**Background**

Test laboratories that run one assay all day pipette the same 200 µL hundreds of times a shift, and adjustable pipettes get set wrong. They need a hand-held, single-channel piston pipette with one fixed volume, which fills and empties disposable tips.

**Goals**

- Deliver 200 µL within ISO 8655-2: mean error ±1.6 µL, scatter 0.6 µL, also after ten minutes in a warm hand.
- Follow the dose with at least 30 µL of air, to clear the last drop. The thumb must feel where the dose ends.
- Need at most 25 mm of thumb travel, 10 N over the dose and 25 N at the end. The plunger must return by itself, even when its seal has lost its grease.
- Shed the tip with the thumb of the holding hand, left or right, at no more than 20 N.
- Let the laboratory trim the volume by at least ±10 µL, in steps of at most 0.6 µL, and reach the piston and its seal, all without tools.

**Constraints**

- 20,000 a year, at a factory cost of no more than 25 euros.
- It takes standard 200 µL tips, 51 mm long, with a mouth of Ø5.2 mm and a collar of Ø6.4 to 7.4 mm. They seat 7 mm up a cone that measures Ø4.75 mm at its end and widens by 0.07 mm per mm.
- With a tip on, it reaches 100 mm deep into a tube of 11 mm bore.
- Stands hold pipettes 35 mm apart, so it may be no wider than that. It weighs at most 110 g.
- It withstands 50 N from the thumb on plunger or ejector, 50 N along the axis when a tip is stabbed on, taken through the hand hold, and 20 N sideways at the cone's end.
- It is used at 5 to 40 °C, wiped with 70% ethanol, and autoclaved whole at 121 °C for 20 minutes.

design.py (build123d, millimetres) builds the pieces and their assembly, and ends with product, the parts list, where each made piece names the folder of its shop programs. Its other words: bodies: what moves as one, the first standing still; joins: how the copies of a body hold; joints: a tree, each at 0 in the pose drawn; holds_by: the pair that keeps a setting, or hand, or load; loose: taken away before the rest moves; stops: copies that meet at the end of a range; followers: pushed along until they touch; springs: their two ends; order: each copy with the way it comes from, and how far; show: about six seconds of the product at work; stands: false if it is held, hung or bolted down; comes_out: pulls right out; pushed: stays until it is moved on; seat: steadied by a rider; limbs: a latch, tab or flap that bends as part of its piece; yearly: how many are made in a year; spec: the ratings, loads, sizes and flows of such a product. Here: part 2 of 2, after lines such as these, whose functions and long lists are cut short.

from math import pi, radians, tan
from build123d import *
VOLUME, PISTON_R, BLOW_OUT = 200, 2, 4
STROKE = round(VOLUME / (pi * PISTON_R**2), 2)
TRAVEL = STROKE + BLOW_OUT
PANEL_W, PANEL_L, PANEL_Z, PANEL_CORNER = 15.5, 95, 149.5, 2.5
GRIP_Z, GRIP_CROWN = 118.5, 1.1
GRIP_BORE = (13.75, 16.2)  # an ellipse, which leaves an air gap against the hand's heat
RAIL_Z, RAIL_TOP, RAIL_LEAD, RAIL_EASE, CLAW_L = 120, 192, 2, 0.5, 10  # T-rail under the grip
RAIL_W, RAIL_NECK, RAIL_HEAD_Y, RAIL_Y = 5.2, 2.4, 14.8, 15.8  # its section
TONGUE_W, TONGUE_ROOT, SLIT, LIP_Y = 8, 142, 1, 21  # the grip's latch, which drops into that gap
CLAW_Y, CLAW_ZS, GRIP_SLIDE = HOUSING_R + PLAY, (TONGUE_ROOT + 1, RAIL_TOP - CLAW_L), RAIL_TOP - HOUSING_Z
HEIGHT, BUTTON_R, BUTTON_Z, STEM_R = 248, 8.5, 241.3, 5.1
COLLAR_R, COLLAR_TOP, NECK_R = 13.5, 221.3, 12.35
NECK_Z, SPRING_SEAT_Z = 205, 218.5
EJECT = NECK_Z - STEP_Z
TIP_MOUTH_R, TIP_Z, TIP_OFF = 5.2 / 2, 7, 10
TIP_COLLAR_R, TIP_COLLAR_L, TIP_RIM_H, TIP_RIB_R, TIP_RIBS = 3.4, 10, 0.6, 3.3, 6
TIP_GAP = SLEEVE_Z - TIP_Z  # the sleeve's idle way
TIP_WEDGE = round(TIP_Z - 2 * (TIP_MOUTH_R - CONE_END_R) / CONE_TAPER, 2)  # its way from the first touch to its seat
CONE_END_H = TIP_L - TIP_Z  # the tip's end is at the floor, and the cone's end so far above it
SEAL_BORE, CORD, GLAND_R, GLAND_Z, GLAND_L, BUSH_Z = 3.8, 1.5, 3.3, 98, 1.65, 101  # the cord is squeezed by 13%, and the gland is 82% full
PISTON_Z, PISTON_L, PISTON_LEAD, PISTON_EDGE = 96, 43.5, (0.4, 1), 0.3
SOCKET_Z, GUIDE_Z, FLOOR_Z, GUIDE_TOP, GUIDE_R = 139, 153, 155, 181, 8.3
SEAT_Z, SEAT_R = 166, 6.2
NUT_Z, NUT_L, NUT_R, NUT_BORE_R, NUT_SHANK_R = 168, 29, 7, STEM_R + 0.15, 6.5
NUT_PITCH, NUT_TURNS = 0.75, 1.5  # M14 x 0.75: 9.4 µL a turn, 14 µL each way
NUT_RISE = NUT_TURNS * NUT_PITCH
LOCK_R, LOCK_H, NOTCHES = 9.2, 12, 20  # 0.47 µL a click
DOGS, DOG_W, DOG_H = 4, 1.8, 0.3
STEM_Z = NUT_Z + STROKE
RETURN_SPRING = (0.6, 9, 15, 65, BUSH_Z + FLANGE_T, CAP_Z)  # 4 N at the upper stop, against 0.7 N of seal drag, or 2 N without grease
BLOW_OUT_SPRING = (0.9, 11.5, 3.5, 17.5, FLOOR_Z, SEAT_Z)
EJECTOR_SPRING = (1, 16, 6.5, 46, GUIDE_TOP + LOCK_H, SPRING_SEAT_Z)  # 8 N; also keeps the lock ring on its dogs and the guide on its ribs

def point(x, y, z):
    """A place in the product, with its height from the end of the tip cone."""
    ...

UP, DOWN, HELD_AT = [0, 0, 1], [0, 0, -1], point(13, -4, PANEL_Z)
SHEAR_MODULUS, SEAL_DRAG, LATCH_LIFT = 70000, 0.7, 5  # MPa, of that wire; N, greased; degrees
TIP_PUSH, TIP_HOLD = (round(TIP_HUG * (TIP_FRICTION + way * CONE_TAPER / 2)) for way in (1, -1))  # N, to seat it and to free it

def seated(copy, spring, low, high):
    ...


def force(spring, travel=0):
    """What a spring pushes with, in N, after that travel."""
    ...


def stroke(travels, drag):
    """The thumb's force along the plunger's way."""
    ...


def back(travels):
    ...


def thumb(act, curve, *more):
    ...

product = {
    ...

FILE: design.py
    "joints": [
        # The thumb works the plunger, and the return spring lifts it again through the piston cap
        {"name": "plunger", "type": "slide", "on": "frame", "moves": "plunger", "at": point(0, 0, STEM_Z), "axis": DOWN, "range": [0, TRAVEL], "holds_by": "hand"},
        {"name": "piston", "type": "slide", "on": "frame", "moves": "piston", "at": point(0, 0, BUSH_Z), "axis": DOWN, "range": [0, TRAVEL]},
        # The seat runs on the rod, from the nut to the guide's floor, so calibrating changes its range by up to 1.1
        {"name": "blow-out", "type": "slide", "on": "nut", "moves": "seat", "at": point(0, 0, SEAT_Z), "axis": DOWN, "range": [0, BLOW_OUT]},
        {"name": "eject", "type": "slide", "on": "frame", "moves": "ejector", "at": point(0, 0, NECK_Z), "axis": DOWN, "range": [0, EJECT]},
        {"name": "calibrate", "type": "screw", "on": "frame", "moves": "nut", "at": point(0, 0, NUT_Z), "axis": UP, "pitch": NUT_PITCH, "range": [-360 * NUT_TURNS, 360 * NUT_TURNS],
         "holds_by": ["Lock ring-1", "Guide-1"]},
        # The lock ring turns with the nut, and slides on its splines to stay on the guide
        {"name": "unlock", "type": "slide", "on": "nut", "moves": "lock", "at": point(0, 0, GUIDE_TOP), "axis": UP, "range": [-NUT_RISE, NUT_RISE + DOG_H]},
        # As the grip is pushed on, the rail's end lifts its latch, which then drops into the gap; to take the grip off, a finger lifts the latch
        {"name": "grip", "type": "slide", "on": "frame", "moves": "grip", "at": point(0, RAIL_HEAD_Y, RAIL_TOP), "axis": DOWN, "range": [0, GRIP_SLIDE], "comes_out": True,
         "holds_by": ["detent", "Housing-1"]},
        # The tip sticks on the cone's taper until the sleeve pushes it off
        {"name": "tip", "type": "slide", "on": "frame", "moves": "tip", "at": point(0, 0, TIP_Z), "axis": DOWN, "range": [0, TIP_OFF], "loose": True,
         "holds_by": ["Tip-1", "Tip cone-1"]},
    ],
    "stops": [
        {"joint": "plunger", "at": 0, "between": ["Rod-1", "Guide-1"]},
        {"joint": "blow-out", "at": 0, "between": ["Blow-out seat-1", "Calibration nut-1"]},
        {"joint": "blow-out", "at": BLOW_OUT, "between": ["Blow-out seat-1", "Guide-1"]},
        {"joint": "eject", "at": 0, "between": ["Ejector link-1", "Housing-1"]},
        {"joint": "eject", "at": EJECT, "between": ["Collar-1", "Housing-1"]},
        *[{"joint": "calibrate", "at": end * NUT_TURNS, "between": ["Calibration nut-1", "Stop key-1"]} for end in (-360, 360)],
        {"joint": "grip", "at": 0, "between": ["Grip-1", "Housing-1"]},
    ],
    "limbs": [{"name": "detent", "of": "Grip-1", "box": [[-TONGUE_W / 2 - 0.3, CLAW_Y, GRIP_Z - 1], [TONGUE_W / 2 + 0.3, LIP_Y + 1, TONGUE_ROOT - 0.5]],
               "at": point(0, GRIP_BORE[1] + 0.8, TONGUE_ROOT - 0.5), "axis": [1, 0, 0], "range": [0, LATCH_LIFT]}],
    "followers": [
        {"joint": "unlock", "between": ["Lock ring-1", "Guide-1"], "toward": -1},
        {"joint": "detent", "between": ["detent", "Housing-1"], "toward": -1},
        {"joint": "piston", "between": ["Piston cap-1", "Rod-1"], "toward": -1},
        {"joint": "blow-out", "between": ["Blow-out seat-1", "Stem-1"], "toward": -1},
        {"joint": "tip", "between": ["Tip-1", "Ejector sleeve-1"], "pushed": True},
    ],
    "springs": [seated("Return spring-1", RETURN_SPRING, "frame", "piston"), seated("Blow-out spring-1", BLOW_OUT_SPRING, "frame", "seat"),
                seated("Ejector spring-1", EJECTOR_SPRING, "lock", "ejector")],
    "order": [
        {"put": ["Housing-1"]},
        {"group": "drive", "steps": [
            {"put": ["Guide-1"]},
            {"put": ["Rod-1"], "from": DOWN, "travel": 65},
            {"put": ["Blow-out spring-1"], "from": UP, "travel": 50},
            {"put": ["Blow-out seat-1"], "from": UP, "travel": 50},
            {"put": ["Calibration nut-1"], "from": UP, "travel": 35},  # screwed in
            {"put": ["Lock ring-1"], "from": UP, "travel": 25},
            {"put": ["Ejector link-1"], "from": [0, -1, 0], "travel": 30},
            {"put": ["Ejector spring-1"], "from": UP, "travel": 30},
            {"put": ["Collar-1"], "from": UP, "travel": 25},
            {"group": "stem", "steps": [{"put": ["Stem-1"]}, {"put": ["Button-1"], "from": UP, "travel": 10}]},
            {"put": ["@stem"], "from": UP, "travel": 45},  # the rod is screwed into it from below
            {"put": ["Stop key-1"], "from": [0, 1, 0], "travel": 10}]},
        {"put": ["@drive"], "from": UP, "travel": 125},
        {"group": "volume unit", "steps": [
            {"put": ["Tip cone-1"]},
            {"put": ["Cylinder-1"], "from": UP, "travel": 20},  # moulded round the cone
            {"put": ["Cone seal-1"], "from": DOWN, "travel": 90},
            {"put": ["O-ring-1"], "from": UP, "travel": 60},
            {"put": ["Seal bush-1"], "from": UP, "travel": 60},
            {"put": ["Return spring-1"], "from": UP, "travel": 60},
            {"group": "piston", "steps": [{"put": ["Piston-1"]}, {"put": ["Piston cap-1"], "from": UP, "travel": 15}]},  # moulded round the piston
            {"put": ["@piston"], "from": UP, "travel": 60},
            {"put": ["Retainer-1"], "from": UP, "travel": 20}]},
        {"put": ["@volume unit"], "from": DOWN, "travel": 70},
        {"put": ["Ejector sleeve-1"], "from": DOWN, "travel": 105},
        {"put": ["Panel-1"], "from": [0, -1, 0], "travel": 10},
        {"put": ["Grip-1"], "from": DOWN, "travel": 230},
        {"put": ["Tip-1"], "from": DOWN, "travel": TIP_OFF},
    ],
    "spec": {
        "size": [30, 63, CONE_END_H + HEIGHT],  # with its tip
        "grams": 86,
        "mates": [["Tip cone-1", "tip cone 200"], ["Tip-1", "tip 200"]],
        # Only the tip touches the sample; the others meet its vapour and splashes. Used to 40 C, autoclaved at 121 C
        "wetted": ["Tip-1", "Tip cone-1", "Cylinder-1", "Piston-1", "O-ring-1", "Cone seal-1"], "meets": ["water", "ethanol", "autoclave"], "range_c": [5, 121],
        "flows": [{"of": "air", "bar": 0.05, "in": point(0, 0, 0.5), "out": point(0, 0, PISTON_Z - 2), "bore": 2}],
        "work": [{"drive": "plunger", "by": "finger", "out": "piston", "travel": TRAVEL}],
        "loads": [{"joint": "plunger", "newtons": 50}, {"joint": "eject", "newtons": 50}, {"on": "Tip cone-1", "newtons": 50, "way": UP, "at": point(0, 0, 0)},
                  {"on": "Grip-1", "newtons": 50, "way": DOWN, "at": point(0, 17, PANEL_Z + 10)}],
        "acts": [
            {"act": "slide the grip on", "joint": "grip", "from": GRIP_SLIDE, "to": 0, "grip": "Grip-1", "at": point(0, 30, 224), "hold": "Housing-1", "by": ["detent", ["Housing-1", "detent"]],
             "curve": [[GRIP_SLIDE, 0], [8.2, 0], [5.3, 3.1], [5.2, 1.6], [0.3, 1.6], [0.2, 0], [0, 0]], "source": "worked"},
            {"act": "lift", "mate": "bench", "grip": "Housing-1", "at": HELD_AT, "by": ["weight"], "curve": [[0, 0.9], [50, 0.9]], "source": "worked"},
            {"act": "tip on", "joint": "tip", "from": TIP_OFF, "to": 0, "grip": "Tip-1", "at": point(0, -TIP_RIB_R, TIP_Z - TIP_COLLAR_L / 2), "hold": "Housing-1",
             "by": [["Tip-1", "Tip cone-1"]], "curve": [[TIP_OFF, 0], [TIP_WEDGE, 0], [0, TIP_PUSH]], "source": "worked, to the full seat at a friction of 0.2"},
            thumb("plunger first stop", stroke([0, STROKE], SEAL_DRAG)),
            thumb("let the plunger rise to fill", back([STROKE, 0])),
            thumb("dispense to the first stop", stroke([0, STROKE], SEAL_DRAG)),
            thumb("plunger blow-out", stroke([STROKE, STROKE + 0.1, TRAVEL], SEAL_DRAG), "Blow-out spring-1"),
            thumb("let the plunger return", back([TRAVEL, STROKE + 0.1, STROKE, 0]), "Blow-out spring-1"),
            {"act": "tip eject", "joint": "eject", "from": 0, "to": EJECT, "grip": "Collar-1", "at": point(0, -11, COLLAR_TOP - 1.6), "hold": "Housing-1", "by": ["Ejector spring-1", ["Tip-1", "Tip cone-1"]],
             "curve": [[t, round(force(EJECTOR_SPRING, t) + tip, 1)] for t, tip in ((0, 0), (TIP_GAP, 0), (TIP_GAP + 0.1, TIP_HOLD), (TIP_GAP + 0.1 + TIP_WEDGE, 0), (EJECT, 0))],
             "source": "worked, for a fully seated tip at a friction of 0.2"},
            {"act": "volume dial", "joint": "calibrate", "from": 0, "to": 360 / NOTCHES, "grip": "Lock ring-1", "at": point(0, -LOCK_R, GUIDE_TOP + LOCK_H / 2), "hold": "Housing-1",
             "by": ["Ejector spring-1", "Blow-out spring-1", ["Lock ring-1", "Guide-1"]], "curve": [[0, 0], [0.5, 73], [6.5, 74], [7, 51], [11, 51], [11.5, 31], [18, 31]], "source": "worked, at a friction of 0.2"},
            {"act": "lift the grip's latch", "joint": "detent", "from": 0, "to": LATCH_LIFT, "grip": "Grip-1", "at": point(0, LIP_Y - 1.7, GRIP_Z + 0.15), "hold": "Housing-1",
             "by": ["detent"], "curve": [[0, 0], [LATCH_LIFT, 4]], "source": "worked"},
        ],
    },
    "show": [
        {"move": {"plunger": STROKE}, "seconds": 1},
        {"move": {"plunger": 0}, "seconds": 1.2},
        {"move": {"plunger": STROKE}, "seconds": 1},
        {"move": {"plunger": TRAVEL}, "seconds": 0.6},
        {"move": {"plunger": 0}, "seconds": 0.8},
        {"move": {"eject": TIP_GAP}, "seconds": 0.3},
        {"move": {"eject": EJECT, "tip": TIP_OFF}, "seconds": 0.4},
        {"move": {"eject": 0}, "seconds": 0.7},
    ],
}
